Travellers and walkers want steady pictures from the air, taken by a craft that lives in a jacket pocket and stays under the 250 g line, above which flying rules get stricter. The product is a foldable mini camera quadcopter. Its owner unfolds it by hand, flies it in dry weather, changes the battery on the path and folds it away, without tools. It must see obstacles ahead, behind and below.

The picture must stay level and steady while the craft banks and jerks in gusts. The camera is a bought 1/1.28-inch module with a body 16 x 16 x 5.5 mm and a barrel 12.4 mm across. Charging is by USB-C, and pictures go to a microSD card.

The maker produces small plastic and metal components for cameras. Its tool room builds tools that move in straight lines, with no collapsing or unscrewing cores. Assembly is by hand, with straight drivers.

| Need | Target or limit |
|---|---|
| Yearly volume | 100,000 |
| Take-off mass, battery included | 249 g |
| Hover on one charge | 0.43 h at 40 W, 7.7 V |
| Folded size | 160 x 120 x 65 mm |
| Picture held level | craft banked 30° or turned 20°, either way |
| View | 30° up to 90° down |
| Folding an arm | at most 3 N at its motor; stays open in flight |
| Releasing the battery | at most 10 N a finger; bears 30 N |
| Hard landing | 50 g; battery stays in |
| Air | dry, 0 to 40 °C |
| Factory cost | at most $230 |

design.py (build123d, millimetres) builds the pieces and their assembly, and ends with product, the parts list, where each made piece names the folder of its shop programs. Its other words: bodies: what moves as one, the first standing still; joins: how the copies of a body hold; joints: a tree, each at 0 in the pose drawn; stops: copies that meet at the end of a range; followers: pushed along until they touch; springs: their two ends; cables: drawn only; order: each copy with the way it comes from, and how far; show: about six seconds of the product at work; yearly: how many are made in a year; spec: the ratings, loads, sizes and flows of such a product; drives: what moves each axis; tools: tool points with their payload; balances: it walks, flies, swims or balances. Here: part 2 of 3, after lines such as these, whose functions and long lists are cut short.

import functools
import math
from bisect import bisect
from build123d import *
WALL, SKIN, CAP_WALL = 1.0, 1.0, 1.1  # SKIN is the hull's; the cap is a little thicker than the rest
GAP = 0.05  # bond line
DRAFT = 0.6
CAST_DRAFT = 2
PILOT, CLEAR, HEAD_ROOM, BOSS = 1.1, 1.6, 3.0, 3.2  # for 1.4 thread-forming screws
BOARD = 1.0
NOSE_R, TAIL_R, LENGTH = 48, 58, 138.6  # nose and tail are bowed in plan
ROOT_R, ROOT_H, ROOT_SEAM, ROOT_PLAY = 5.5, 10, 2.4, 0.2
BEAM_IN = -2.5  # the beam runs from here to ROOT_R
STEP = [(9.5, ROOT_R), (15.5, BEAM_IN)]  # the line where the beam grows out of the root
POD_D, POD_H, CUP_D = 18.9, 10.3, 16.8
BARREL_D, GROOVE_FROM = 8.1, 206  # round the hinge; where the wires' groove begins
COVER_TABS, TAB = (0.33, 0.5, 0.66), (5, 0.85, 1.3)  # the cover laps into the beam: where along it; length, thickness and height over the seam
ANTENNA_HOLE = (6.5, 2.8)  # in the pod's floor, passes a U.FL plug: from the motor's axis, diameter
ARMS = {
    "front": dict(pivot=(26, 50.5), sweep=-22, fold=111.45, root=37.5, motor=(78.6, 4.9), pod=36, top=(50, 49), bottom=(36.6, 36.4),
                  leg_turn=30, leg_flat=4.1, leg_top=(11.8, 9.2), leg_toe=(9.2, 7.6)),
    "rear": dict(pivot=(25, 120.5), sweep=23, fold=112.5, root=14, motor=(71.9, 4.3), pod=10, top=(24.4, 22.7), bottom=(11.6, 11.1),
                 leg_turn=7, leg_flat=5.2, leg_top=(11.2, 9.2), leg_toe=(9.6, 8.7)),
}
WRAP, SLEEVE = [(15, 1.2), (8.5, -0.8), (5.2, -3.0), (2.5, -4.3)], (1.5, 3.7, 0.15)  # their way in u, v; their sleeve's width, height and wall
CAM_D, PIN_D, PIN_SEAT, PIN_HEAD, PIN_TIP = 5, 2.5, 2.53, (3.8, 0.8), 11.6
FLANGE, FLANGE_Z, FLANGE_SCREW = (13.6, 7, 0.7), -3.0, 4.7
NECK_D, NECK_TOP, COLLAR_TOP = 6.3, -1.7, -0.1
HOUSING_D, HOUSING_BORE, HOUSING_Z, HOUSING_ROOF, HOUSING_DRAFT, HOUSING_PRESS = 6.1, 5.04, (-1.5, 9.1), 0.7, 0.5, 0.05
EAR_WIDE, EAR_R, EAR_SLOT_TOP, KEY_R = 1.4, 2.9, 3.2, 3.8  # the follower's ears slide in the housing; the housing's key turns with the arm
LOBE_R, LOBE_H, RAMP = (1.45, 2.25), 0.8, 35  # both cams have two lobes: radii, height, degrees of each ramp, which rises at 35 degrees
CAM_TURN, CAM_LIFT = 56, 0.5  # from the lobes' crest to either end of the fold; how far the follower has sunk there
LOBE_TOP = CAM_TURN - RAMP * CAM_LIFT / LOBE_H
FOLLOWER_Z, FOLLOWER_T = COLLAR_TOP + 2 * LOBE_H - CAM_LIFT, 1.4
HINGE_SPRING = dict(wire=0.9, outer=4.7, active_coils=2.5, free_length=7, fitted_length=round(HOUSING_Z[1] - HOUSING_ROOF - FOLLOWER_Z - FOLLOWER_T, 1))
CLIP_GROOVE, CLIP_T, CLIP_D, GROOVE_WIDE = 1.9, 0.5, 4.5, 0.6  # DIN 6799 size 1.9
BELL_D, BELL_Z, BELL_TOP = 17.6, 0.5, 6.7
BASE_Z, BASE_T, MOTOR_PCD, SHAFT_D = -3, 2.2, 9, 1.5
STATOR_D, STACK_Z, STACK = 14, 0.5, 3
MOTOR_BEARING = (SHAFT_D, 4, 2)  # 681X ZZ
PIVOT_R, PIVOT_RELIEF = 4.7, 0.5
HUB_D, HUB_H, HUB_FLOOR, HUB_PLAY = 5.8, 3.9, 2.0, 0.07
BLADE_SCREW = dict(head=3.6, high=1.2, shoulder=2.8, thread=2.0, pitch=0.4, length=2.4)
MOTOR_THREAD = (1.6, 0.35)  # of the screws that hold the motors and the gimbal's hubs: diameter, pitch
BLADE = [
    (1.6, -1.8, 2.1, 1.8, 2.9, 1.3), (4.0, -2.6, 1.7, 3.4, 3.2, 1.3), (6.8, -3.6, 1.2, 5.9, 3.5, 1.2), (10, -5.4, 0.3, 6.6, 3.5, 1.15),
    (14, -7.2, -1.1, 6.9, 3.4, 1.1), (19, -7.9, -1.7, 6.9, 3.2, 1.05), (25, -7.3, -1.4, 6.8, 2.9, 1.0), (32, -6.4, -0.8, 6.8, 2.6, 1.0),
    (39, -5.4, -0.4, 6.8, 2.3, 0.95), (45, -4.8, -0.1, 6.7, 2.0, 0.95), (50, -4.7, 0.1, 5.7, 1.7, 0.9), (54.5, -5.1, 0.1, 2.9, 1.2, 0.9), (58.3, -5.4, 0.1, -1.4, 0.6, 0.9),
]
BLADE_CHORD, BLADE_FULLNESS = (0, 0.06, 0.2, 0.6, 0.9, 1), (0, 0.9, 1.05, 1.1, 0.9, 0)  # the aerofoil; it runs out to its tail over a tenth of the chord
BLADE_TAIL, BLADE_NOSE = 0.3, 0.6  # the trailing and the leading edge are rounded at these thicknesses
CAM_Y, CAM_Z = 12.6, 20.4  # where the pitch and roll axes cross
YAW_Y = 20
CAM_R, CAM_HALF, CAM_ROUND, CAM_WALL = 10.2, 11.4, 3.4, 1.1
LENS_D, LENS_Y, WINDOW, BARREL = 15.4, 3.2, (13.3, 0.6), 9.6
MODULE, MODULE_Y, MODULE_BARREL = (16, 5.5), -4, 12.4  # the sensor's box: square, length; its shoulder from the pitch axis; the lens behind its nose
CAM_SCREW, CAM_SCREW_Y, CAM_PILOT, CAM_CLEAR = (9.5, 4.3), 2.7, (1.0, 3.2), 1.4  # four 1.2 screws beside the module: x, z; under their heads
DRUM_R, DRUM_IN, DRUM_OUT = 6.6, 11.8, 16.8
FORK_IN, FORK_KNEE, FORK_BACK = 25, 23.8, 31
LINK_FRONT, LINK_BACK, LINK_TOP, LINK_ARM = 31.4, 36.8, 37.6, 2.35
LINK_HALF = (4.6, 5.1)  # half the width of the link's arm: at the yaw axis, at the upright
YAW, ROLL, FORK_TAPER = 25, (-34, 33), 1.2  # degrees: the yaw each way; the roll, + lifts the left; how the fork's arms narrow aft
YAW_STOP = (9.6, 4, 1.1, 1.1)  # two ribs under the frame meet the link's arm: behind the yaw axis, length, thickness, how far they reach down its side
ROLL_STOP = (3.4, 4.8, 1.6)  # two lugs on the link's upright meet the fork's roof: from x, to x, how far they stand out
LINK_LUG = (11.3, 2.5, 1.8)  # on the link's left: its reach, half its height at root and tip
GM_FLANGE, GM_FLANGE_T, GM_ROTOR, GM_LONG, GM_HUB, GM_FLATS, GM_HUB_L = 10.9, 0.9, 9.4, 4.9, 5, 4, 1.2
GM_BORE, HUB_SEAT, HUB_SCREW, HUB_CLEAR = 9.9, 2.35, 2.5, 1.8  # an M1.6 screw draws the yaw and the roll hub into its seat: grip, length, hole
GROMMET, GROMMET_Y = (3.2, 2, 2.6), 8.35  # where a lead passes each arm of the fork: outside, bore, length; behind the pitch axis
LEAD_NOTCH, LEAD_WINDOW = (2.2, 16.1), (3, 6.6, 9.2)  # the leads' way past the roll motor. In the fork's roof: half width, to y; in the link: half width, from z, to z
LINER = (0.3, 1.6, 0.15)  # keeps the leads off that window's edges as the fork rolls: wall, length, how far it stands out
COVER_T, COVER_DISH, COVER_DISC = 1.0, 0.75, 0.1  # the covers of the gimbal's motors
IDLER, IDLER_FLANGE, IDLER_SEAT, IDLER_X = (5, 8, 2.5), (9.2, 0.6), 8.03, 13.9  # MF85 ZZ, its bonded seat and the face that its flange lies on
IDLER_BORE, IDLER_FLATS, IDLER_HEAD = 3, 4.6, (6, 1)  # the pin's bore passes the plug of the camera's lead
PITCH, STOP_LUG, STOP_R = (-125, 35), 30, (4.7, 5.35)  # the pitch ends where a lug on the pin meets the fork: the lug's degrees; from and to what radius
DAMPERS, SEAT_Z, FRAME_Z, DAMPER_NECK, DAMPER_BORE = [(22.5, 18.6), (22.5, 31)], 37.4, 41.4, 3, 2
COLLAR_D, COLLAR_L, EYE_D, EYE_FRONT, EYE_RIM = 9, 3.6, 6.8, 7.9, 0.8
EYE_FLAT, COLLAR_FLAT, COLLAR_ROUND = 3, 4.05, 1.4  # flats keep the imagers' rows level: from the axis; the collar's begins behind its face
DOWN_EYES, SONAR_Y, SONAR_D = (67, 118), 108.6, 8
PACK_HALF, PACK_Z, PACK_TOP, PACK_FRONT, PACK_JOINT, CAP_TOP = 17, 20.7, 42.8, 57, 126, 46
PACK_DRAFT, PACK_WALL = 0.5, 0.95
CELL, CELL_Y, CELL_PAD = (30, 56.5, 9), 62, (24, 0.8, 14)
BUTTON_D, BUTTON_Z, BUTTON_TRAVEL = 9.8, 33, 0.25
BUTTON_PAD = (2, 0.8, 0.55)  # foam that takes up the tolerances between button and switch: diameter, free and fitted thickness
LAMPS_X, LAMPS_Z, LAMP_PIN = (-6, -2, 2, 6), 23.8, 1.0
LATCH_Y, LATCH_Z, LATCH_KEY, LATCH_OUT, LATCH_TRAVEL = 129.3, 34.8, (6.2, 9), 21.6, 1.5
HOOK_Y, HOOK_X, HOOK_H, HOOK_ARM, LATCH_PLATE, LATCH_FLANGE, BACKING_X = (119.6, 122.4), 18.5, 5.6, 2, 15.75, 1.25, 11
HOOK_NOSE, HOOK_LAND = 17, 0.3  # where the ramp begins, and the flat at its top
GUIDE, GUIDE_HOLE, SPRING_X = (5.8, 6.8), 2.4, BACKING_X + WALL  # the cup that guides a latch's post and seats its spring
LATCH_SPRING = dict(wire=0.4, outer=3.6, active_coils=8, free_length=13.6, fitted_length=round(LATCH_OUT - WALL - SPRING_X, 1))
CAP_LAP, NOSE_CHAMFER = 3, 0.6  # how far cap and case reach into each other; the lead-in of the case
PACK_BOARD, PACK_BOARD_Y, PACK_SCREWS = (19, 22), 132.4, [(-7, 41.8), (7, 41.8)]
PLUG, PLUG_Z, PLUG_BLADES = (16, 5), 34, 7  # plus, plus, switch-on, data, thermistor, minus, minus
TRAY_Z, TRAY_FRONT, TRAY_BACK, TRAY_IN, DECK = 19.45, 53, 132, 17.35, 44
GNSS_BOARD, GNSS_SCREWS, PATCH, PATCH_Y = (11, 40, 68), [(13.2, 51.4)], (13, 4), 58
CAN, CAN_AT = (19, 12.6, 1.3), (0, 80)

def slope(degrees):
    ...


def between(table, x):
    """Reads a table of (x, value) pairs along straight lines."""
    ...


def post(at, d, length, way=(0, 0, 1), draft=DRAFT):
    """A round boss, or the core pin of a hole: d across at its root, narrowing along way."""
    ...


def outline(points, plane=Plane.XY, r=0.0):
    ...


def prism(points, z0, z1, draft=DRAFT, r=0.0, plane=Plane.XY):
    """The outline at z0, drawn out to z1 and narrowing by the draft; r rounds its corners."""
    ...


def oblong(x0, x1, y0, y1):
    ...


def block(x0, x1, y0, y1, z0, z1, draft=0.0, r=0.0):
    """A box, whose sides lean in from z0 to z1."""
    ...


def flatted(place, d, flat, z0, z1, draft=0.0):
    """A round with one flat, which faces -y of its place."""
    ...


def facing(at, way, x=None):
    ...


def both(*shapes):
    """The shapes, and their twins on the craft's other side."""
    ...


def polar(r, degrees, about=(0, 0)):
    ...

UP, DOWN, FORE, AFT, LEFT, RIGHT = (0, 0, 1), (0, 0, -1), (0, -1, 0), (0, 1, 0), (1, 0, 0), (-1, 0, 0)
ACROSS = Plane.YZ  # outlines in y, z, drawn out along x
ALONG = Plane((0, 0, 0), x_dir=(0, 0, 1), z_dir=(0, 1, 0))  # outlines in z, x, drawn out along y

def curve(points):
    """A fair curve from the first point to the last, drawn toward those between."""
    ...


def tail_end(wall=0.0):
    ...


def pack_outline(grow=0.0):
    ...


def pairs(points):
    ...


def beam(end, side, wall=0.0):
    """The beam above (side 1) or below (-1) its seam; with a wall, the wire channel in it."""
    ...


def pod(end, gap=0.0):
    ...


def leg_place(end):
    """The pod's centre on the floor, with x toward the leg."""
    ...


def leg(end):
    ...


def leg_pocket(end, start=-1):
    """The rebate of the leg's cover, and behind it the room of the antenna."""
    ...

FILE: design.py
def root_slab(z0, z1, draft):
    """The root in plan: round, and running out into the beam."""
    def plan(z, less):
        r, end = ROOT_R - 0.12 - less, STEP[1][0] - 0.6
        points = [(*polar(r, 283), z), (13, BEAM_IN + 0.25 + less, z), (end, BEAM_IN + 0.4 + less, z), (STEP[0][0] - 0.6, r - 0.2, z), (0, r, z)]
        return Wire([Edge.make_three_point_arc((0, r, z), (-r, 0, z), points[0]), *Wire.make_polygon(points, close=False).edges()])
    return Solid.make_loft([plan(z0, 0), plan(z1, abs(z1 - z0) * slope(draft))], ruled=True)


def behind_step(z0, z1):
    """What the lugs leave no room for: the beam above or below the root, as far as the step."""
    (a, out), (b, into) = STEP
    return prism([(-1, out + 1), (-1, into - 1), (b + 0.75, into - 1), (a - 0.75, out + 1)], z0, z1, -25)


def sleeve_groove(end, into=0.0):
    """The groove in which the sleeved wires wrap round the hinge; into: how far it reaches into the walls."""
    z = ARMS[end]["root"]
    points = [(0, 0), polar(12, GROOVE_FROM), (-6, -10), (12, -10), (12, -1.2 - into), (19, -1.2 - into), (19, 4.1 + into), (4.5, 4.1 + into)]
    return prism(points, z + ROOT_SEAM - 1, z + ROOT_H - WALL + into)


def double_d(d, flats, z0, z1, draft=0.0):
    """A round with two flats that face y."""
    return (post((0, 0, z0), d, abs(z1 - z0), (0, 0, z1 - z0), draft) & block(-d, d, -flats / 2, flats / 2, z0, z1, draft)).solid()


def housing_skin(less=0.0):
    foot, top = HOUSING_Z
    return post((0, 0, foot), HOUSING_D - less, top - foot, draft=HOUSING_DRAFT)


def hinge_bore(end):
    """The cartridge's seat, with a lead-in, a keyway and a shoulder; over that, room for its clip."""
    keyway = block(0, BARREL_D / 2 + 0.1, -EAR_WIDE / 2 - 0.02, EAR_WIDE / 2 + 0.02, -1, HOUSING_Z[1], 0.1)
    seat = housing_skin(HOUSING_PRESS).fuse(keyway, post((0, 0, -0.1), HOUSING_D + 0.25, 0.5, draft=25), post((0, 0, 0), CLIP_D + 0.4, ROOT_H + 1, draft=0))
    return Pos(0, 0, ARMS[end]["root"]) * Rot(0, 0, follower_turn(end)) * seat


def follower_turn(end):
    """From the open beam to the follower's lobes; those of the fixed cam lie fore and aft."""
    return 90 - abs(ARMS[end]["sweep"]) + CAM_TURN


def motor_screws():
    return [polar(MOTOR_PCD / 2, 60 + 120 * k) for k in range(3)]


def pod_cup(end, into=0.0):
    arm = ARMS[end]
    return post((*arm["motor"], arm["pod"] + WALL - into), CUP_D - 0.3 + 2 * into, POD_H + 3, draft=-0.8)


def pod_pins(end):
    """Screw wells and the wires' notch, which enter the pod from below."""
    arm = ARMS[end]
    seat, reach = arm["pod"] + POD_H + BASE_Z - WALL, arm["motor"][0]
    wells = [leg_place(end) * post((x, y, seat), 2.75, 9, (0, 0, -1), -0.5) for x, y in motor_screws()]
    return wells + [block(reach - 11, reach - 7.2, 1.3, 4.9, arm["pod"] - 1, seat + 2, DRAFT)]


@functools.cache
def arm_body(end):
    arm = ARMS[end]
    z, seam, base = arm["root"], arm["root"] + ROOT_SEAM, arm["pod"] + POD_H + BASE_Z
    with BuildPart() as part:
        add(beam(end, 1).cut(behind_step(z + ROOT_H - 0.15, z + ROOT_H + 3)))
        add(root_slab(seam, z + ROOT_H, 1.2))
        add(beam(end, 1, WALL), mode=Mode.SUBTRACT)
        add(sleeve_groove(end), mode=Mode.SUBTRACT)
        add(post((0, 0, z + ROOT_H - 0.5), BARREL_D, ROOT_H - 0.5, (0, 0, -1)))
        add(hinge_bore(end), mode=Mode.SUBTRACT)
        add(pod(end))
        add(leg(end))
        add(pod_cup(end), mode=Mode.SUBTRACT)
        add([leg_place(end) * post((x, y, base), 4.4, base - arm["pod"] - 0.5, (0, 0, -1), -DRAFT) for x, y in motor_screws()])
        add([leg_pocket(end), *pod_pins(end)], mode=Mode.SUBTRACT)
        add([leg_place(end) * post((x, y, base - 2), MOTOR_THREAD[0] + 0.15, 3, draft=0) for x, y in motor_screws()], mode=Mode.SUBTRACT)
        if end == "front":
            add(leg_place(end) * post((ANTENNA_HOLE[0], 0, arm["pod"] - 1), ANTENNA_HOLE[1], 3, draft=0), mode=Mode.SUBTRACT)
    return part.part


def cover_pocket(end):
    z = ARMS[end]["root"]
    return block(5, STEP[1][0] + 2.5, -1.1, 4.1, z + WALL + 0.15, z + ROOT_SEAM + 1, -DRAFT)


def cover_tabs(end):
    """On ribs inside both walls of the cover; they slip into the beam, set the cover in place and take the seam's shear."""
    arm, (long, thick, high) = ARMS[end], TAB
    seam, tabs = arm["root"] + ROOT_SEAM, []
    for u in (k * arm["motor"][0] for k in COVER_TABS):
        for wall, way in ((BEAM_IN + WALL, 1), (ROOT_R - WALL, -1)):
            inner = wall + way * (thick + 0.15)
            rib = block(u - long / 2, u + long / 2, wall - way * WALL / 2, inner, seam, seam - 6, -DRAFT) & beam(end, -1, WALL / 2)
            tabs += [rib.solid(), block(u - long / 2, u + long / 2, wall + way * 0.12, inner, seam, seam + high, 1.2)]
    return tabs


@functools.cache
def arm_cover(end):
    arm = ARMS[end]
    z, seam = arm["root"], arm["root"] + ROOT_SEAM
    with BuildPart() as part:
        add(beam(end, -1).cut(behind_step(z + 0.15, z - 3)))
        add(root_slab(seam, z, 1.2))
        add(beam(end, -1, WALL), mode=Mode.SUBTRACT)
        add(cover_pocket(end), mode=Mode.SUBTRACT)
        add(cover_tabs(end))
        add([post((0, 0, z - 1), BARREL_D - 0.1, 5, draft=0), pod(end, GAP)], mode=Mode.SUBTRACT)
    return part.part


def handed(shape):
    with BuildPart() as part:
        add(shape.mirror(Plane.XZ))
    return part.part


def make_front_right_arm():
    return arm_body("front")


def make_front_left_arm():
    return handed(arm_body("front"))


def make_rear_left_arm():
    return arm_body("rear")


def make_rear_right_arm():
    return handed(arm_body("rear"))


def make_front_right_arm_cover():
    return arm_cover("front")


def make_front_left_arm_cover():
    return handed(arm_cover("front"))


def make_rear_left_arm_cover():
    return arm_cover("rear")


def make_rear_right_arm_cover():
    return handed(arm_cover("rear"))



def lobes(foot, way):
    """Two lobes that stand up (way 1) or hang (-1) from the height foot, each with a screw-shaped ramp at both ends."""
    def plan(z, half):
        inner, outer = ([(*polar(r, a), z) for a in (-half, 0, half)] for r in LOBE_R)
        return Wire([Edge.make_three_point_arc(*outer), Edge.make_line(outer[2], inner[2]), Edge.make_three_point_arc(*inner[::-1]), Edge.make_line(inner[0], outer[0])])
    lobe = Solid.make_loft([plan(foot + way * LOBE_H * k / 4, LOBE_TOP / 2 + RAMP * (1 - k / 4)) for k in range(5)])
    return [lobe, Rot(0, 0, 180) * lobe]


def make_fixed_cam(bore=PIN_SEAT, collar=CAM_D):
    long, wide, thick = FLANGE
    with BuildPart() as cam:
        with BuildSketch(Plane.XY.offset(FLANGE_Z - thick)):
            SlotOverall(long, wide)
            with GridLocations(2 * FLANGE_SCREW, 0, 2, 1):
                Circle(CLEAR / 2, mode=Mode.SUBTRACT)
        extrude(amount=thick)
        add(post((0, 0, FLANGE_Z), NECK_D, NECK_TOP - FLANGE_Z, draft=0))
        add(post((0, 0, NECK_TOP), collar, COLLAR_TOP - NECK_TOP, draft=0))
        chamfer(cam.edges().group_by(Axis.Z)[-1], 0.15)
        add(lobes(COLLAR_TOP, 1))
        Cylinder(bore / 2, 12, mode=Mode.SUBTRACT)
        add(post((0, 0, FLANGE_Z - thick), PIN_HEAD[0] + 0.2, PIN_HEAD[1], draft=0), mode=Mode.SUBTRACT)
    return cam.part


def make_cam_follower():
    with BuildPart() as follower:
        with BuildSketch(Plane.XY.offset(FOLLOWER_Z)):
            Circle(CAM_D / 2 - 0.08)
            RectangleRounded(2 * EAR_R, EAR_WIDE, 0.15)
        extrude(amount=FOLLOWER_T)
        add(lobes(FOLLOWER_Z, -1))
        Cylinder(PIN_D / 2 + 0.05, 12, mode=Mode.SUBTRACT)
    return follower.part


def housing_room():
    """The housing's bore, and the slots of the follower's ears."""
    foot, top = HOUSING_Z
    bore = post((0, 0, foot - 1), HOUSING_BORE, COLLAR_TOP - foot + 1, draft=0).fuse(post((0, 0, COLLAR_TOP), HOUSING_BORE, top - HOUSING_ROOF - COLLAR_TOP, draft=HOUSING_DRAFT))
    return bore.fuse(block(-KEY_R - 1, KEY_R + 1, -EAR_WIDE / 2 - GAP, EAR_WIDE / 2 + GAP, EAR_SLOT_TOP, foot - 1, -HOUSING_DRAFT))


def make_hinge_housing(bore=PIN_SEAT):
    with BuildPart() as housing:
        add(housing_skin())
        add(block(0, KEY_R, -EAR_WIDE / 2, EAR_WIDE / 2, EAR_SLOT_TOP, HOUSING_Z[1], HOUSING_DRAFT))
        add(housing_room(), mode=Mode.SUBTRACT)
        Cylinder(bore / 2, 20, mode=Mode.SUBTRACT)
    return housing.part


def pin_profile(d=PIN_D, grooved=True):
    r, foot = d / 2, FLANGE_Z - FLANGE[2]
    top = HOUSING_Z[1] + CLIP_T
    groove = [(r, top - GROOVE_WIDE), (CLIP_GROOVE / 2, top - GROOVE_WIDE), (CLIP_GROOVE / 2, top), (r, top)]
    return [(0, foot), (PIN_HEAD[0] / 2 - 0.15, foot), (PIN_HEAD[0] / 2, foot + 0.15), (PIN_HEAD[0] / 2, foot + PIN_HEAD[1]), (r, foot + PIN_HEAD[1]),
            *(groove if grooved else []), (r, PIN_TIP - 0.3), (r - 0.3, PIN_TIP), (0, PIN_TIP)]


def turned(profile):
    with BuildPart() as part:
        with BuildSketch(Plane.XZ):
            Polygon(*profile, align=None)
        revolve(axis=Axis.Z)
    return part.part


def ring(outer, inner, z0, z1):
    return turned([(inner / 2, z0), (outer / 2, z0), (outer / 2, z1), (inner / 2, z1)])


def make_hinge_pin():
    return turned(pin_profile())


def coil(spring):
    return ring(spring["outer"], spring["outer"] - 2 * spring["wire"], 0, spring["fitted_length"])


def make_hinge_spring():
    return coil(HINGE_SPRING)


def make_clip():
    with BuildPart() as clip:
        with BuildSketch():
            Circle(CLIP_D / 2)
            Circle(CLIP_GROOVE / 2, mode=Mode.SUBTRACT)
            Polygon((0, -0.8), (2.5, -1.1), (2.5, 1.1), (0, 0.8), align=None, mode=Mode.SUBTRACT)
        extrude(amount=CLIP_T)
    return clip.part


# ---- Blades, drawn about the pivot and pointing along x, from the underside of the hub

def blade_line(row, t, lift=0.0):
    """A point on the camber line, t of the way from the trailing to the leading edge."""
    x, y0, z0, y1, z1, _ = row
    y0, y1 = y0 + BLADE_TAIL / 2, y1 - BLADE_NOSE / 2
    return Vector(x, y0 + t * (y1 - y0), z0 + t * (z1 - z0) + 0.2 * (y1 - y0) * t * (1 - t) * min(x / 10, 1) + lift)


def blade_section(row):
    def skin(way):
        edges = [BLADE_TAIL + t * (BLADE_NOSE - BLADE_TAIL) for t in BLADE_CHORD]
        return [blade_line(row, t, way * (edge + k * (row[5] - edge)) / 2) for t, edge, k in zip(BLADE_CHORD, edges, BLADE_FULLNESS)]
    top, bottom = skin(1), skin(-1)
    nose, tail = (blade_line(row, t) + Vector(0, out / 2, 0) for t, out in ((1, BLADE_NOSE), (0, -BLADE_TAIL)))
    return Wire([curve(top), curve([top[-1], nose + (top[-1] - bottom[-1]) / 2, nose - (top[-1] - bottom[-1]) / 2, bottom[-1]]),
                 curve(bottom[::-1]), curve([bottom[0], tail - (top[0] - bottom[0]) / 2, tail + (top[0] - bottom[0]) / 2, top[0]])])


def hub_bore():
    return post((0, 0, HUB_FLOOR), BLADE_SCREW["head"] + 0.3, 5, draft=0).fuse(post((0, 0, -1), BLADE_SCREW["shoulder"] + 2 * HUB_PLAY, 5, draft=0))


@functools.cache
def make_ccw_blade():
    with BuildPart() as blade:
        add(turned([(0, 0), (HUB_D / 2 - 0.05, 0), (HUB_D / 2, HUB_FLOOR + 0.5), (HUB_D / 2 - 0.03, HUB_H - 0.2), (HUB_D / 2 - 0.2, HUB_H), (0, HUB_H)]))
        add(Solid.make_loft([blade_section(row) for row in BLADE]))
        add(hub_bore(), mode=Mode.SUBTRACT)
    return blade.part


def make_cw_blade():
    return handed(make_ccw_blade())


def blade_screw_profile(shank=None):
    head, shoulder, neck, tip = BLADE_SCREW["head"] / 2, BLADE_SCREW["shoulder"] / 2, HUB_FLOOR + 2 * HUB_PLAY, -BLADE_SCREW["length"]
    top = neck + BLADE_SCREW["high"]
    blank, end = (BLADE_SCREW["thread"] - 0.65 * BLADE_SCREW["pitch"]) / 2, -BLADE_SCREW["pitch"]
    rolled = [(shank / 2, tip + 0.2), (shank / 2, end), (blank, end)] if shank else [(blank, tip + 0.1)]
    return [(0, tip), (blank - 0.1, tip), *rolled, (blank, 0), (shoulder, 0), (shoulder, neck), (head, neck), (head, top - 0.25), (head - 0.25, top), (0, top)]


BLADE_SOCKET = (1.5, 1.0)  # hexagon across flats, depth


def make_blade_screw():
    """Its shoulder seats on the bell at z = 0 and leaves the blade free."""
    profile = blade_screw_profile(BLADE_SCREW["thread"])
    with BuildPart() as screw:
        add(turned(profile))
        with BuildSketch(Plane.XY.offset(profile[-1][1])):
            RegularPolygon(BLADE_SOCKET[0] / 2, 6, major_radius=False)
        extrude(amount=-BLADE_SOCKET[1], mode=Mode.SUBTRACT)
    return screw.part


# ---- The gimbal, drawn about the point where its pitch and roll axes cross

@functools.cache
def camera_skin(wall=0.0):
    """A barrel with round shoulders and a flattened front; with a wall, the room in it."""
    r, half, front = CAM_R - wall, CAM_HALF - wall, LENS_Y - CAM_Y + 1 + wall
    with BuildPart() as skin:
        with BuildSketch() as barrel:
            Rectangle(2 * half + 0.6, r, align=(Align.CENTER, Align.MIN))
            fillet(barrel.vertices().group_by(Axis.Y)[-1], CAM_ROUND + 0.3 - wall)
        revolve(axis=Axis.X)
        with BuildSketch() as plan:
            side = [(6.8 - 0.2 * wall, front), (half - 0.16, front + 2.2), (half, 0), (half - 0.4, 11)]
            Polygon(*side, *[(-x, y) for x, y in side[::-1]], align=None)
            fillet(plan.vertices().filter_by(lambda v: v.Y < -1), 3.4 - wall)
        extrude(amount=11, both=True, mode=Mode.INTERSECT)
    return skin.part.solid()

def camera_side_holes():
    """The pitch rotor's hub on the left and the idler pin on the right, each with its flats."""
    return [facing((0, 0, 0), way, AFT) * double_d(GM_HUB + 2 * GAP, flats + 2 * GAP, CAM_HALF - CAM_WALL - 1, CAM_HALF + 1) for way, flats in ((LEFT, GM_FLATS), (RIGHT, IDLER_FLATS))]


def camera_half(way):
    return (camera_skin() & block(-13, 13, 0, way * 13, -13, 13)).solid()


def camera_screws():
    return [(s * CAM_SCREW[0], t * CAM_SCREW[1]) for s in (1, -1) for t in (1, -1)]


def beside_module(inner, half, start, way, draft=-CAST_DRAFT):
    """A block at each screw, from inner outward and twice as high as half, drawn fore (way -1) or aft from start."""
    return [prism(oblong(z - half, z + half, math.copysign(inner, x), math.copysign(CAM_HALF + 2, x)), start, way * (CAM_R + 1), draft, 0.5, ALONG) for x, z in camera_screws()]


def in_camera(features):
    return [(feature & camera_skin(CAM_WALL / 2)).solid() for feature in features]


def lens_seat():
    """The window's rebate, the lens's nose, and the bore that centres the barrel."""
    face = LENS_Y - CAM_Y
    window = post((0, face - 6, 0), WINDOW[0] + 2 * GAP, 6 + WINDOW[1] + 0.2, AFT, 0).fuse(post((0, face, 0), BARREL + 2 * GAP, 1 + CAM_WALL, AFT, 0))
    return window, post((0, face + 1 + CAM_WALL, 0), MODULE_BARREL + 2 * GAP, 4, AFT, -CAST_DRAFT)


@functools.cache
def make_camera_front(drilled=True):
    """The module's shoulder lies on a ring behind the lens, and the four bosses beside it keep it level."""
    face = LENS_Y - CAM_Y
    ring_seat = [post((0, MODULE_Y, 0), MODULE_BARREL + 2.6, 5, FORE, -CAST_DRAFT), prism(oblong(-CAM_R, CAM_R, -4.5, 4.5), MODULE_Y, face, -CAST_DRAFT, plane=ALONG)]
    with BuildPart() as front:
        add(camera_half(-1))
        add(post((0, face, 0), LENS_D, 5.6, (0, 1, 0), -4))
        add(camera_skin(CAM_WALL), mode=Mode.SUBTRACT)
        add(in_camera(ring_seat + beside_module(MODULE[0] / 2 + 0.2, 1.4, 0, -1)))
        add([*lens_seat(), *camera_side_holes()], mode=Mode.SUBTRACT)
        if drilled:
            add([post((x, 0, z), *CAM_PILOT, FORE, 0) for x, z in camera_screws()], mode=Mode.SUBTRACT)
    return front.part


def camera_wells(into=0.0):
    """The notches of the screws' heads, open to the side; into: how far they reach into their walls."""
    return beside_module(CAM_SCREW[0] - 1.25 - into, 1.25 + into, CAM_SCREW_Y - into, 1)


@functools.cache
def make_camera_back(drilled=True):
    """The walls round the screws' notches back the module up."""
    with BuildPart() as back:
        add(camera_half(1))
        add(camera_skin(CAM_WALL), mode=Mode.SUBTRACT)
        add(in_camera(beside_module(MODULE[0] / 2 + 0.2, 1.4, 0, 1) + camera_wells(CAM_WALL)))
        add(camera_side_holes() + camera_wells(), mode=Mode.SUBTRACT)
        if drilled:
            add([post((x, 0, z), CAM_CLEAR, CAM_SCREW_Y, AFT, 0) for x, z in camera_screws()], mode=Mode.SUBTRACT)
    return back.part


def drum_side(r, back, taper=FORK_TAPER):
    """The outline of a drum and the arm behind it, in y and z."""
    tail = r - back * slope(taper)
    return Face(ACROSS * Wire([Edge.make_three_point_arc((0, r), (-r, 0), (0, -r)), *Wire.make_polygon([(0, -r), (back, -tail), (back, tail), (0, r)], close=False).edges()]))


def motor_seat(back):
    """The bore and the rebate that take a gimbal motor whose flange ends at z = 0, up to back behind it."""
    return post((0, 0, GM_FLANGE_T), GM_FLANGE + 2 * GAP, back + GM_FLANGE_T, (0, 0, -1), 0).fuse(post((0, 0, 0), GM_BORE + 0.2, GM_LONG, draft=1.5))


def motor_places():
    """Each gimbal motor, from its flange toward its hub, about the crossing of the axes."""
    return {"pitch": Plane((CAM_HALF + GM_LONG, 0, 0), x_dir=(0, 1, 0), z_dir=(-1, 0, 0)).location,
            "roll": Plane((0, FORK_BACK - CAM_Y + GM_LONG, 0), x_dir=(1, 0, 0), z_dir=(0, -1, 0)).location,
            "yaw": Plane((0, YAW_Y - CAM_Y, LINK_TOP - CAM_Z + GM_LONG), x_dir=(1, 0, 0), z_dir=(0, 0, -1)).location}


def hub_seat(axis):
    return motor_places()[axis] * double_d(GM_HUB + 2 * GAP, GM_FLATS + 2 * GAP, GM_LONG - 1, GM_LONG + GM_HUB_L + GAP)


def hub_screw_hole(axis):
    return motor_places()[axis] * post((0, 0, GM_LONG), HUB_CLEAR, HUB_SEAT + 0.5, draft=0)


def sector(inner, outer, middle, degrees, z0, z1):
    """A piece of a ring about z."""
    return Rot(0, 0, middle - degrees / 2) * Solid.revolve(Face(outline(oblong(inner, outer, z0, z1), Plane.XZ)), degrees, Axis.Z)


def fork_side_room(side):
    """What the slide on that side leaves: the drum's bore, a pocket under the cover, and the leads' way through the arm. The right bore has the pitch stop."""
    knee, floor = FORK_KNEE - CAM_Y, DRUM_OUT - 1.3
    pocket = prism(oblong(6.6, knee - 1.1, -5, 5), 24, DRUM_OUT - 3.4, 0.3, 1, ACROSS)
    ways = [prism(oblong(3, 8, -1.6, 1.6), 24, floor, 0, plane=ACROSS), post((DRUM_IN - 0.6, GROMMET_Y, 0), GROMMET[0] + 2 * GAP, 3.8, (1, 0, 0), 0)]
    if side > 0:
        return pocket.fuse(*ways, motor_places()["pitch"] * motor_seat(8))
    stop = ACROSS * sector(STOP_R[0], DRUM_R, 0, 360 - (PITCH[1] - PITCH[0]) - STOP_LUG, IDLER_X, floor)
    return pocket.fuse(*ways, post((IDLER_X, 0, 0), GM_FLANGE, 10, (1, 0, 0), -1).cut(stop)).mirror(Plane.YZ)


def fork_gap():
    """The camera's room between the two arms."""
    side = [(DRUM_IN + 0.35, -8), (DRUM_IN - 0.1, FORK_IN - CAM_Y)]
    return prism(side + [(-x, y) for x, y in side[::-1]], -20, 20, 0)


def fork_channel():
    """The hollow of the fork's back, round the boss of the roll hub, and the notch by which the leads leave it."""
    front, back, (half, end) = FORK_IN - CAM_Y - 0.5, FORK_BACK - CAM_Y, LEAD_NOTCH
    hollow = prism(oblong(-5, 5, -10.2, 10.2), front, back - 1.3, 3, 1.5, ALONG).cut(post((0, back - HUB_SEAT, 0), GM_HUB + 2.2, 2, AFT, -3))
    return hollow.fuse(prism(oblong(4, DRUM_R + 3, -half, half), front, end, CAST_DRAFT, plane=ALONG))


@functools.cache
def make_roll_fork(drilled=True):
    knee, back = FORK_KNEE - CAM_Y, FORK_BACK - CAM_Y
    side = [(DRUM_IN, -8), (DRUM_OUT, -8), (DRUM_OUT, knee), (DRUM_IN - 0.3, back)]
    with BuildPart() as fork:
        add(Solid.extrude(Pos(-20, 0, 0) * drum_side(DRUM_R, back), (40, 0, 0)))
        with BuildSketch():
            Polygon(*side, *[(-x, y) for x, y in side[::-1]], align=None)
        extrude(amount=10, both=True, mode=Mode.INTERSECT)
        add([fork_gap(), fork_channel(), fork_side_room(1), fork_side_room(-1), hub_seat("roll")], mode=Mode.SUBTRACT)
        if drilled:
            add([post((-IDLER_X - 0.5, 0, 0), IDLER_SEAT, 4, (1, 0, 0), 0), hub_screw_hole("roll")], mode=Mode.SUBTRACT)
    return fork.part


def fork_cover(boss, taper, dish):
    """The fork's side, with a round boss and the spun disc on that. Its inner face is at x = 0."""
    with BuildPart() as cover:
        add(drum_side(DRUM_R - 0.05, FORK_KNEE - CAM_Y - 0.1))
        extrude(amount=COVER_T, dir=(1, 0, 0))
        add(post((COVER_T, 0, 0), boss, COVER_DISH, LEFT, taper))
        add(post((COVER_T + COVER_DISH, 0, 0), boss - 2 * COVER_DISH * slope(taper) - 0.5, COVER_DISC, LEFT, 10))
        add(post((0, 0, 0), dish, COVER_DISH, LEFT, 45), mode=Mode.SUBTRACT)
    return cover.part


def make_drum_cover():
    """On the left, with a conical boss."""
    return fork_cover(2 * DRUM_R - 0.7, 62, 9.6)


def make_drum_cap():
    """On the right, where the drum runs out to its full diameter."""
    return fork_cover(2 * DRUM_R - 0.2, 5, 10.9)


def link_outline(less=0.0, top=LINK_TOP - CAM_Z):
    """The yaw link from behind, in z and x: a drum, and an upright that narrows to the top."""
    r, neck = DRUM_R - less, 5.2 - less
    return Wire([Edge.make_three_point_arc((0, r), (-r, 0), (0, -r)), *Wire.make_polygon([(0, -r), (top, -neck), (top, neck), (0, r)], close=False).edges()])


def link_channel():
    top, back = LINK_TOP - CAM_Z, LINK_BACK - CAM_Y
    room = prism([(6.4, -4.8), (top + 4, -3.7), (top + 4, 3.7), (6.4, 4.8)], back + 3, LINK_FRONT - CAM_Y + 1.2, CAST_DRAFT, 1, ALONG)
    half, low, high = LEAD_WINDOW
    window = prism(oblong(low, high, -half, half), LINK_FRONT - CAM_Y + 1.3, LINK_FRONT - CAM_Y - 0.1, CAST_DRAFT, 0.6, ALONG)
    return room.fuse(window, prism(oblong(3, 8, -1.6, 1.6), back + 3, back - 1.6, 0, plane=ALONG), motor_places()["roll"] * motor_seat(4))


def roll_stop(angle):
    """A lug under the link's arm. The fork's roof lies on its slanted foot at that angle of roll."""
    (inner, outer, out), front, top = ROLL_STOP, LINK_FRONT - CAM_Y, LINK_TOP - CAM_Z - WALL
    roof = DRUM_R - (FORK_BACK - CAM_Y) * slope(FORK_TAPER) + GAP
    foot = [(roof / math.cos(math.radians(angle)) + x * slope(angle), x) for x in (math.copysign(inner, angle), math.copysign(outer, angle))]
    return prism(foot + [(top, x) for _, x in foot[::-1]], front, front - out, CAST_DRAFT, plane=ALONG)


@functools.cache
def make_yaw_link(drilled=True):
    front, back, top, yaw = LINK_FRONT - CAM_Y, LINK_BACK - CAM_Y, LINK_TOP - CAM_Z, YAW_Y - CAM_Y
    (reach, root, tip), (hub, heel) = LINK_LUG, LINK_HALF
    under = [(y, top - LINK_ARM - (y - yaw) * slope(1.2)) for y in (0, front)]
    with BuildPart() as link:
        add(Solid.make_loft([ALONG.offset(front) * link_outline(), ALONG.offset(back) * link_outline(0.12, top - 0.12)], ruled=True))
        with BuildSketch(Plane.XY.offset(top)):
            Polygon((-hub, yaw), (hub, yaw), (heel, front), (-heel, front), align=None)
            with Locations((0, yaw)):
                Circle(hub)
        extrude(amount=-LINK_ARM - 0.4)
        add(prism([*under, (front, top - 4), (0, top - 4)], -6, 6, 0, plane=ACROSS), mode=Mode.SUBTRACT)
        add(prism([(-root, 5), (root, 5), (tip, reach), (-tip, reach)], front, back - 0.4, 3, 0.6, ALONG))
        add([roll_stop(angle) for angle in ROLL])
        add([link_channel(), hub_seat("yaw")], mode=Mode.SUBTRACT)
        if drilled:
            add(hub_screw_hole("yaw"), mode=Mode.SUBTRACT)
    return link.part


@functools.cache
def make_link_cover():
    with BuildPart() as cover:
        add(Solid.extrude(Face(ALONG.offset(LINK_BACK - CAM_Y) * link_outline(0.2, LINK_TOP - CAM_Z - 3)), (0, COVER_T, 0)))
        add(post((0, LINK_BACK - CAM_Y + COVER_T, 0), 2 * DRUM_R - 0.9, COVER_DISH, (0, 1, 0), 62))
        add(post((0, LINK_BACK - CAM_Y, 0), 9.4, COVER_DISH, (0, 1, 0), 45), mode=Mode.SUBTRACT)
    return cover.part


def make_idler_pin():
    """Its head lies on the bearing's inner ring at z = 0, and x points ahead. The lug stands clear of the outer ring."""
    d, (head, high) = IDLER[0] - 0.03, IDLER_HEAD
    shoulder = CAM_HALF - IDLER_X - IDLER_FLANGE[1]
    with BuildPart() as pin:
        add(post((0, 0, 0), head, high, draft=0))
        add(sector(head / 2 - 0.5, STOP_R[1], -sum(PITCH) / 2, STOP_LUG, 0.15, high))
        add(post((0, 0, 0), d, -shoulder, DOWN, 0))
        add(double_d(d, IDLER_FLATS, shoulder, shoulder - CAM_WALL - 0.2))
        add(post((0, 0, high), IDLER_BORE + 0.05, 6, DOWN), mode=Mode.SUBTRACT)
        add(post((0, 0, high), IDLER_BORE + 0.6, 0.3, DOWN, 45), mode=Mode.SUBTRACT)
    return pin.part


def frame_plan():
    (x, front), (_, back) = DAMPERS
    side = [(4, YAW_Y - 7.5), (x - 2, front - 3.2), (x + 3, front - 3.2), (x + 3, back + 3.2), (x - 2, back + 3.2), (4, YAW_Y + 9)]
    return side + [(-x, y) for x, y in side[::-1]]


def yaw_stop():
    """A rib that stands end on to the link's arm, where that ends its swing to the left."""
    behind, long, thick, lap = YAW_STOP
    side = between(list(zip((YAW_Y, LINK_FRONT), LINK_HALF)), YAW_Y + behind)
    return Pos(0, YAW_Y) * Rot(0, 0, -YAW) * block(side, side + long, behind - thick / 2, behind + thick / 2, FRAME_Z, LINK_TOP - lap, DRAFT, 0.4)


@functools.cache
def make_gimbal_frame():
    top = LINK_TOP + GM_LONG
    with BuildPart() as frame:
        add(prism(frame_plan(), FRAME_Z, FRAME_Z + WALL, 0, 2))
        add(post((0, YAW_Y, FRAME_Z + 0.5), GM_FLANGE + 2.2, 2.6, (0, 0, -1), 1))
        add(post((0, YAW_Y, FRAME_Z + 0.5), GM_FLANGE + 2.2, top - FRAME_Z, draft=1))
        add(both(*(prism([(6, YAW_Y - 0.65 + k), (x - 3.2, y - 0.65), (x - 3.2, y + 0.65), (6, YAW_Y + 0.65 + k)], FRAME_Z + 0.5, FRAME_Z + 2.8, 1) for k, (x, y) in enumerate(DAMPERS))))
        add(both(yaw_stop()))
        add(Pos(0, CAM_Y, CAM_Z) * motor_places()["yaw"] * motor_seat(3), mode=Mode.SUBTRACT)
        with Locations(*[(x, y, FRAME_Z) for x, y in pairs(DAMPERS)]):
            Cylinder(DAMPER_NECK / 2, 6, mode=Mode.SUBTRACT)
    return frame.part


def make_damper():
    """A hollow ball with a neck and a button at each end. Its middle is at z = 0. Soft enough to tune the gimbal to about 45 Hz, under the rotors' 150."""
    r, a, bore = DAMPER_NECK / 2, (FRAME_Z - SEAT_Z) / 2, DAMPER_BORE / 2
    end = [(2.1, a), (r, a), (r, a + WALL), (2.15, a + WALL), (2.15, a + WALL + 0.5), (r, a + WALL + 1.1), (bore, a + WALL + 1.1), (bore, a - 0.55), (1.7, a - 0.55)]
    with BuildPart() as damper:
        with BuildSketch(Plane.XZ):
            with BuildLine():
                for s in (1, -1):
                    Polyline(*[(x, s * z) for x, z in end])
                for (x, z), widest in ((end[0], 2.6), (end[-1], 2.05)):
                    ThreePointArc((x, -z), (widest, 0), (x, z))
            make_face()
        revolve(axis=Axis.Z)
    return damper.part


# ---- The battery, drawn where it sits

def case_outline(less=0.0):
    return oblong(PACK_Z + less, PACK_TOP - less, less - PACK_HALF, PACK_HALF - less)


def case_room(wall=PACK_WALL):
    return prism(case_outline(wall), PACK_JOINT + 0.01, PACK_FRONT + wall, PACK_DRAFT, 2.6 - wall, ALONG)


def hook_notch():
    return prism(oblong(LATCH_Z - HOOK_H / 2 - 0.2, LATCH_Z + HOOK_H / 2 + 0.2, -20, 20), HOOK_Y[0] - 0.2, PACK_JOINT + 1, -1, plane=ALONG)


@functools.cache
def make_battery_case():
    with BuildPart() as case:
        add(prism(case_outline(), PACK_JOINT - WALL, PACK_FRONT, PACK_DRAFT, 2.6, ALONG))
        chamfer(case.faces().sort_by(Axis.Y)[0].edges(), NOSE_CHAMFER)
        add(Solid.extrude(Face(ALONG.offset(PACK_JOINT - WALL) * pack_outline(0.03)), (0, WALL, 0)))
        add([case_room(), hook_notch()], mode=Mode.SUBTRACT)
        add(prism(oblong(CAP_TOP - CAP_WALL - 1.1, CAP_TOP - CAP_WALL - 0.08, -12, 12), PACK_JOINT, PACK_JOINT + CAP_LAP, 1, plane=ALONG))  # laps under the cap's roof
        add(prism(oblong(PLUG_Z - PLUG[1] / 2 - GAP, PLUG_Z + PLUG[1] / 2 + GAP, -PLUG[0] / 2 - GAP, PLUG[0] / 2 + GAP), PACK_FRONT - 1, PACK_FRONT + 2, 0, plane=ALONG), mode=Mode.SUBTRACT)
    return case.part


def cap_skin(wall=0.0):
    start = PACK_JOINT - (wall > 0)
    ends = [ALONG.offset(y) * pack_outline(-wall - (y - PACK_JOINT) * slope(DRAFT)) for y in (start, LENGTH + 1)]
    return Solid.make_loft(ends, ruled=True).cut(tail_end(wall)).solid()


def key_notch():
    high = LATCH_KEY[1] / 2 + 0.2
    return prism(oblong(LATCH_Z - high, LATCH_Z + high, -20, 20), LATCH_Y + LATCH_KEY[0] / 2 + 0.15, PACK_JOINT - 1, -1, plane=ALONG)


def cap_tongues():
    """Four tongues lap into the case, two at its sides and two on its floor; each stands on a rib of the cap."""
    side, floor = PACK_HALF - PACK_WALL - GAP, PACK_Z + PACK_WALL + GAP
    tongues = [(23.8, 28, side - CAP_WALL, side), (floor, floor + CAP_WALL, 10.4, 13.8)]
    ribs = [(23.8, 28, side - CAP_WALL, side + 1), (floor - 0.8, floor + CAP_WALL, 10.4, 13.8)]
    return ([prism(oblong(*tongue), PACK_JOINT, PACK_JOINT - CAP_LAP, 0.8, plane=ALONG) for tongue in tongues],
            [prism(oblong(*rib), PACK_JOINT, LENGTH, -0.5, plane=ALONG) for rib in ribs])


@functools.cache
def make_battery_cap():
    seat, slot = PACK_BOARD_Y + BOARD, GUIDE_HOLE / 2 + 0.3
    backing = prism(oblong(LATCH_Z - 3.6, LATCH_Z + 3.6, BACKING_X - 1.2, BACKING_X + 0.05), LENGTH, LATCH_Y - 2.6, 0.5, plane=ALONG)  # for the latch guides
    ribs = [backing.cut(prism(oblong(LATCH_Z - slot, LATCH_Z + slot, 8, 13), LATCH_Y + slot, PACK_JOINT, -1, plane=ALONG))]
    ribs.append(prism(oblong(LATCH_Z - 0.55, LATCH_Z + 0.55, BACKING_X - 0.5, SPRING_X + 0.5), LENGTH, LATCH_Y + GUIDE[0] / 2 + GAP, 0.5, plane=ALONG))
    tongues, tongue_ribs = cap_tongues()
    ribs = both(*ribs, *tongue_ribs)
    posts = [post((x, seat, z), BOSS, 6, (0, 1, 0), -DRAFT) for x, z in PACK_SCREWS] + both(post((8.2, seat, 27), 1.6, 6, (0, 1, 0), -DRAFT))
    with BuildPart() as cap:
        add(cap_skin())
        add([cap_skin(CAP_WALL), key_notch()], mode=Mode.SUBTRACT)
        add([feature & cap_skin(CAP_WALL / 2) for feature in ribs + posts])
        add(both(*tongues))
        add([post((x, seat, z), PILOT, 3.5, (0, 1, 0)) for x, z in PACK_SCREWS], mode=Mode.SUBTRACT)
        with BuildSketch(ALONG.offset(LENGTH + 1)):
            with Locations((BUTTON_Z, 0)):
                Circle(BUTTON_D / 2 + 0.15)
            with Locations(*[(LAMPS_Z, x) for x in LAMPS_X]):
                Circle(0.6)
        extrude(amount=-4, mode=Mode.SUBTRACT)
    return cap.part


@functools.cache
def make_latch():
    """A ribbed key with a hook ahead of it. The key's middle is on the x axis, and x is as in the craft."""
    (long, high), plate = LATCH_KEY, LATCH_PLATE
    front, back = (y - LATCH_Y for y in HOOK_Y)
    with BuildPart() as latch:
        with BuildSketch(ACROSS.offset(plate - LATCH_FLANGE)):
            Rectangle(long, high + 2.4)
        extrude(amount=LATCH_FLANGE)
        add(prism(oblong(-long / 2, long / 2, -high / 2, high / 2), plate, LATCH_OUT, DRAFT, 0.6, ACROSS))
        with BuildSketch():
            Polygon((plate - HOOK_ARM, front), (HOOK_NOSE, front), (HOOK_X, back - HOOK_LAND), (HOOK_X, back), (plate, back), (plate, -long / 2), (plate - HOOK_ARM, -long / 2), align=None)
        extrude(amount=HOOK_H / 2, both=True)
        add([prism(oblong(-long / 2 + 0.7, long / 2 - 0.7, z - 0.35, z + 0.35), LATCH_OUT, LATCH_OUT + 0.3, 25, plane=ACROSS) for z in (1.1 * k for k in range(-3, 4))])
        add(latch_pocket(), mode=Mode.SUBTRACT)
        add(post((LATCH_OUT - WALL, 0, 0), GUIDE_HOLE - 0.04, LATCH_OUT - WALL - BACKING_X + 0.4, RIGHT, 0.5))  # carries the spring, and runs in the guide
    return latch.part


def latch_pocket():
    long, high = LATCH_KEY[0] / 2 - WALL, LATCH_KEY[1] / 2 - WALL
    return prism(oblong(-long, long, -high, high), PACK_HALF - 3, LATCH_OUT - WALL, DRAFT, 0.5, ACROSS)


def make_latch_guide():
    """Holds the latch's post 5 inside the wall that holds its key, so that it can't rock. Its rim ends the key's travel, and squares it."""
    (long, high), rim = GUIDE, LATCH_PLATE - LATCH_FLANGE - LATCH_TRAVEL
    with BuildPart() as guide:
        add(prism(oblong(-long / 2, long / 2, -high / 2, high / 2), BACKING_X + GAP, rim, 0, 0.5, ACROSS))
        add([post((SPRING_X, 0, 0), LATCH_SPRING["outer"] + 0.25, 2, LEFT, -1), post((BACKING_X, 0, 0), GUIDE_HOLE, 2, LEFT, 0)], mode=Mode.SUBTRACT)
    return guide.part


def make_latch_spring():
    return coil(LATCH_SPRING)


BUTTON_FACE, BUTTON_FLANGE = LENGTH - 0.35, LENGTH - 1.7  # y of the face, and of the flange that keeps it in
SWITCH = (3.6, 1.0, 0.6)  # body's width and height, plunger
BUTTON_STEM = PACK_BOARD_Y + BOARD + SWITCH[1] + SWITCH[2] + BUTTON_PAD[2]  # y of the stem's end


def make_power_button():
    """Its face is at z = 0 and looks up."""
    flange, stem = BUTTON_FLANGE - BUTTON_FACE, BUTTON_STEM - BUTTON_FACE
    r = BUTTON_D / 2
    return turned([(0, stem), (1, stem), (1.1, -1), (r - 1.15, -1), (r - 1.05, flange - WALL), (r + 0.9, flange - WALL), (r + 0.9, flange), (r, flange), (r, -0.2), (r - 0.2, 0), (0, 0)])


def make_light_guide():
    """Four pins on a bar, behind the cap's face."""
    with BuildPart() as guide:
        add(prism(oblong(LAMPS_Z - 1.2, LAMPS_Z + 1.2, -7.4, 7.4), LENGTH - 2.7, LENGTH - 1.65, 0, 0.6, ALONG))
        add([post((x, LENGTH - 1.7, LAMPS_Z), LAMP_PIN, 1.2, (0, 1, 0), 0) for x in LAMPS_X])
    return guide.part


# ---- Bought parts

def tapping_screw(length):
    """Thread-forming pan head screw 1.4."""
    return turned([(0, -length), (0.15, -length), (0.7, 1.1 - length), (0.7, 0), (1.35, 0), (1.35, 0.65), (0.95, 1.15), (0, 1.15)]).cut(*cross_recess(1.15))


def flat_screw(length, d=1.4):
    """Thread-forming wafer head screw, for where a pan head would stand proud."""
    r, head = d / 2, d - 0.1
    return turned([(0, -length), (r - 0.3, -length), (r, 0.4 - length), (r, 0), (head, 0), (head, 0.35), (head - 0.15, 0.5), (0, 0.5)]).cut(*cross_recess(0.5))


def cross_recess(top):
    return [block(-x, x, -y, y, top + 0.1, top - 0.55, 8) for x, y in ((0.75, 0.18), (0.18, 0.75))]


def machine_screw(length):
    """M1.6 with a wafer head."""
    return turned([(0, -length), (0.6, -length), (0.8, 0.2 - length), (0.8, 0), (1.2, 0), (1.2, 0.6), (1.0, 0.8), (0, 0.8)]).cut(*cross_recess(0.8))


MOTOR_TUBE, BEARING_Z = 5.2, (BASE_Z + 0.4, 2.1)


def make_motor_base():
    with BuildPart() as base:
        with BuildSketch(Plane.XY.offset(BASE_Z)):
            Circle(7.2)
            with PolarLocations(7.4, 3):
                Circle(3.4, mode=Mode.SUBTRACT)
        extrude(amount=BASE_T)
        add(post((0, 0, BASE_Z), MOTOR_TUBE, BEARING_Z[1] + MOTOR_BEARING[2] - BASE_Z, draft=0))
        Cylinder(MOTOR_BEARING[1] / 2, 12, mode=Mode.SUBTRACT)
        with Locations(*motor_screws()):
            Cylinder(MOTOR_THREAD[0] / 2, 8, mode=Mode.SUBTRACT)
    return base.part


def stator_star(outer, bore, tooth, shoe):
    """Nine teeth with their shoes."""
    with BuildSketch() as star:
        Circle(outer / 2)
        Circle(outer / 2 - shoe, mode=Mode.SUBTRACT)
        with PolarLocations(outer / 2, 9, 20):
            Rectangle(4 * shoe, 0.07 * outer, mode=Mode.SUBTRACT)
        with PolarLocations(outer / 4, 9):
            Rectangle(outer / 2 - shoe, tooth)
        Circle(bore / 2 + shoe)
        Circle(bore / 2, mode=Mode.SUBTRACT)
    return star.sketch


def make_motor_stator():
    with BuildPart() as stator:
        extrude(Pos(0, 0, STACK_Z) * stator_star(STATOR_D, MOTOR_TUBE, 1.1, 0.6), amount=STACK)
    return stator.part


def make_motor_windings():
    with BuildPart() as coils:
        with BuildSketch(ACROSS.offset(3.5)):
            with Locations((0, STACK_Z + STACK / 2 - 0.2)):
                RectangleRounded(2.4, STACK + 1.7, 1.0)
            with Locations((0, STACK_Z + STACK / 2)):
                Rectangle(1.1, STACK, mode=Mode.SUBTRACT)
        one = extrude(amount=2.7, mode=Mode.PRIVATE)
        with PolarLocations(0, 9):
            add(one)
        add(ring(8, 6.6, STACK_Z - 0.8, STACK_Z - 0.2))  # the wires that link the coils
    return coils.part


def make_motor_bell():
    r, bridge = BELL_D / 2, BELL_TOP - BLADE_SCREW["length"]
    with BuildPart() as bell:
        add(turned([(r - 0.8, BELL_Z), (r, BELL_Z), (r, BELL_TOP - 0.2), (r - 0.2, BELL_TOP), (r - 1.2, BELL_TOP), (r - 1.2, bridge), (r - 0.8, bridge)]))
        with BuildSketch(Plane.XY.offset(bridge)):
            Rectangle(BELL_D - 2, 4.2)
        extrude(amount=BELL_TOP - bridge)
        add(post((0, 0, BASE_Z - 0.3), SHAFT_D, bridge - BASE_Z + 0.3, draft=0))
        add(post((0, 0, BASE_Z - 0.05), 2.6, 0.4, draft=0))  # retaining ring
        with Locations((PIVOT_R, 0, BELL_TOP), (-PIVOT_R, 0, BELL_TOP)):
            CounterBoreHole(BLADE_SCREW["thread"] / 2, BLADE_SCREW["thread"] / 2 + 0.05, PIVOT_RELIEF, 3)
        add(ring(SHAFT_D + 0.4, SHAFT_D, BELL_TOP - 0.3, BELL_TOP), mode=Mode.SUBTRACT)  # round the shaft's end
    return bell.part


def make_motor_magnets():
    with BuildPart() as magnets:
        add(ring(BELL_D - 1.6, STATOR_D + 0.4, BELL_Z + 0.1, STACK_Z + STACK + 0.3))
        with PolarLocations(STATOR_D / 2, 12):
            Box(1.7, 0.5, 12, mode=Mode.SUBTRACT)
    return magnets.part


def make_wire_sleeve():
    """Drawn about the pivot, at the height of the middle wire."""
    wide, high, wall = SLEEVE
    with BuildPart() as sleeve:
        with BuildLine() as way:
            Spline(*WRAP)
        with BuildSketch(Plane(way.line @ 0, x_dir=UP, z_dir=way.line % 0)):
            RectangleRounded(high, wide, 0.45)
            RectangleRounded(high - 2 * wall, wide - 2 * wall, 0.45 - wall, mode=Mode.SUBTRACT)
        sweep()
    return sleeve.part


def make_motor_bearing():
    return ring(MOTOR_BEARING[1], MOTOR_BEARING[0] + 0.04, 0, MOTOR_BEARING[2])


GM_BEARING, GM_BEARING_Z, GM_TAPPED = (2, 4, 1.2), (0.3, 2.7), 2


def make_gimbal_stator():
    """Flange with Hall sensors, bearing tube and wound teeth."""
    with BuildPart() as stator:
        add(ring(GM_FLANGE, GM_BEARING[1], 0, GM_FLANGE_T))
        add(ring(4.8, GM_BEARING[1], 0, 3.9))
        extrude(Pos(0, 0, 1.6) * stator_star(7.4, 4.4, 1.2, 0.4), amount=2)
    return stator.part


def make_gimbal_rotor():
    """Cup with its magnet ring, hub with two flats, hollow shaft tapped M1.6."""
    with BuildPart() as rotor:
        add(turned([(3.9, 1.2), (GM_ROTOR / 2, 1.2), (GM_ROTOR / 2, GM_LONG), (0, GM_LONG), (0, 0.1), (0.98, 0.1), (0.98, 4.1), (3.9, 4.1)]))
        add(double_d(GM_HUB, GM_FLATS, GM_LONG, GM_LONG + GM_HUB_L))
        with Locations((0, 0, GM_LONG + GM_HUB_L)):
            CounterBoreHole(0.625, 0.8, GM_TAPPED)
    return rotor.part


def make_gimbal_bearing():
    return ring(GM_BEARING[1], GM_BEARING[0], 0, GM_BEARING[2])


def make_idler_outer():
    (_, outer, wide), (flange, lip) = IDLER, IDLER_FLANGE
    return turned([(3.3, lip), (flange / 2, lip), (flange / 2, 0), (outer / 2, 0), (outer / 2, lip - wide), (3.3, lip - wide)])


def make_idler_inner():
    return ring(6.52, IDLER[0], IDLER_FLANGE[1] - IDLER[2], IDLER_FLANGE[1])


def make_grommet():
    """Slit, so that it goes round a lead that is already in its hole."""
    return ring(*GROMMET[:2], 0, GROMMET[2]).cut(block(0, GROMMET[0], -0.02, 0.02, -1, 3))


def make_window_liner():
    """A slit tube, pressed oval in the link's window."""
    (half, low, high), (wall, long, out) = LEAD_WINDOW, LINER
    with BuildPart() as liner:
        with BuildSketch(ALONG.offset(LINK_FRONT - CAM_Y - out)):
            with Locations(((low + high) / 2, 0)):
                for less, mode in ((GAP, Mode.ADD), (GAP + wall, Mode.SUBTRACT)):
                    RectangleRounded(high - low - 2 * less, 2 * (half - less), 0.6 - less, mode=mode)
            with Locations((high, 0)):
                Rectangle(4 * wall, 0.04, mode=Mode.SUBTRACT)
        extrude(amount=long)
    return liner.part


def make_camera_module():
    """Lens barrel, focus motor and sensor board. Its shoulder is at z = 0, and it looks up."""
    nose = MODULE_Y + CAM_Y - LENS_Y - WINDOW[1] - 0.5
    with BuildPart() as module:
        add(turned([(0, 0), (MODULE_BARREL / 2, 0), (MODULE_BARREL / 2, 3), (BARREL / 2, 3), (BARREL / 2, nose), (4.2, nose), (2.4, nose - 1), (1.3, nose - 0.55), (0, nose - 0.4)]))
        Box(MODULE[0], MODULE[0], MODULE[1], align=(Align.CENTER, Align.CENTER, Align.MAX))
    return module.part


def make_lens_window():
    with BuildPart() as window:
        Cylinder(WINDOW[0] / 2, WINDOW[1], align=(Align.CENTER, Align.CENTER, Align.MAX))
    return window.part


def make_vision_camera():
    """Its face is at z = 0 and looks up."""
    with BuildPart() as camera:
        add(turned([(0, -EYE_RIM), (EYE_FRONT / 2, -EYE_RIM), (EYE_FRONT / 2, -0.1), (1.9, -0.1), (1.7, -0.5), (0.8, -0.5), (0.5, -0.25), (0, -0.2)]))
        add(flatted(Pos(), EYE_D, EYE_FLAT, -EYE_RIM, -4.2))
    return camera.part


def make_sonar():
    return turned([(0, -4.6), (EYE_D / 2, -4.6), (EYE_D / 2, -0.6), (SONAR_D / 2, -0.6), (SONAR_D / 2, 0), (3, 0), (3, -0.2), (0, -0.2)])


def slab(x, y, z):
    with BuildPart() as part:
        Box(x, y, z, align=(Align.CENTER, Align.CENTER, Align.MIN))
    return part.part


def make_patch_antenna():
    with BuildPart() as patch:
        with BuildSketch():
            RectangleRounded(PATCH[0], PATCH[0], 1.5)
        extrude(amount=PATCH[1])
        add(block(-4.7, 4.7, -4.7, 4.7, PATCH[1], PATCH[1] + 0.1))
        add(post((0, 1.5, PATCH[1]), 2, 0.6, draft=30))
    return patch.part


def make_usb_socket():
    """USB-C receptacle, mouth 8.34 x 2.56. The mouth is at y = 0 and looks aft."""
    with BuildPart() as socket:
        with BuildSketch(Plane.XZ):
            SlotOverall(8.94, 3.2)
        extrude(amount=7.3)
        with BuildSketch(Plane.XZ):
            SlotOverall(8.34, 2.56)
        extrude(amount=6.2, mode=Mode.SUBTRACT)
        add(block(-3.35, 3.35, -6.3, -1.2, -0.35, 0.35))
    return socket.part


def make_card_socket():
    """For a microSD card 15 x 11 x 1. The mouth is at y = 0 and looks aft."""
    with BuildPart() as socket:
        add(block(-6.6, 6.6, -14.4, 0, 0, 1.85))
        add(block(-5.6, 5.6, -13.6, 1, 0.45, 1.55), mode=Mode.SUBTRACT)
    return socket.part

def make_shield_can():
    x, y, high = CAN
    with BuildPart() as can:
        Box(x, y, high, align=(Align.CENTER, Align.CENTER, Align.MAX))
        Box(x - 0.3, y - 0.3, high - 0.15, align=(Align.CENTER, Align.CENTER, Align.MAX), mode=Mode.SUBTRACT)
    return can.part


def make_cell():
    with BuildPart() as cell:
        Box(*CELL, align=(Align.CENTER, Align.MIN, Align.MIN))
        fillet(cell.edges().filter_by(Axis.Y), 2)
    return cell.part


def contact_blades(grow, start, end, taper=0):
    """A stretch of each blade, 0.5 x 3, counted from the plug's face."""
    places = [2.1 * (k - (PLUG_BLADES - 1) / 2) for k in range(PLUG_BLADES)]
    return [prism(oblong(-1.5 - grow, 1.5 + grow, x - 0.25 - grow, x + 0.25 + grow), PACK_FRONT + start, PACK_FRONT + end, taper, plane=ALONG) for x in places]


def make_battery_plug():
    with BuildPart() as plug:
        add(block(-PLUG[0] / 2, PLUG[0] / 2, TRAY_FRONT - 2, PACK_FRONT, -PLUG[1] / 2, PLUG[1] / 2))
        add([block(-PLUG[0] / 2 - 1, PLUG[0] / 2 + 1, y, y + 1, -PLUG[1] / 2 - 1, PLUG[1] / 2) for y in (TRAY_FRONT - 1.3, TRAY_FRONT + 1.05)])
        add(contact_blades(0, -1, 2.5) + contact_blades(0, 2.5, 3, 20))
    return plug.part


def make_battery_socket():
    with BuildPart() as socket:
        add(block(-PLUG[0] / 2, PLUG[0] / 2, PACK_FRONT, PACK_FRONT + 4, -PLUG[1] / 2, PLUG[1] / 2))
        add(block(-PLUG[0] / 2 - 1, PLUG[0] / 2 + 1, PACK_FRONT + PACK_WALL, PACK_FRONT + 2, -PLUG[1] / 2 - 1, PLUG[1] / 2 + 1))
        add(contact_blades(0.03, 0, 3.2), mode=Mode.SUBTRACT)
        add(contact_blades(0.43, 0, 0.75, 30), mode=Mode.SUBTRACT)  # each slot's funnel
    return socket.part


def make_switch_body():
    wide, high, _ = SWITCH
    return slab(wide, wide - 0.6, high).cut(post((0, 0, high - BUTTON_TRAVEL - 0.2), 1.7, 1, draft=0))


def make_switch_plunger():
    _, high, plunger = SWITCH
    return turned([(0, high - 0.2), (0.8, high - 0.2), (0.8, high + plunger), (0, high + plunger)])
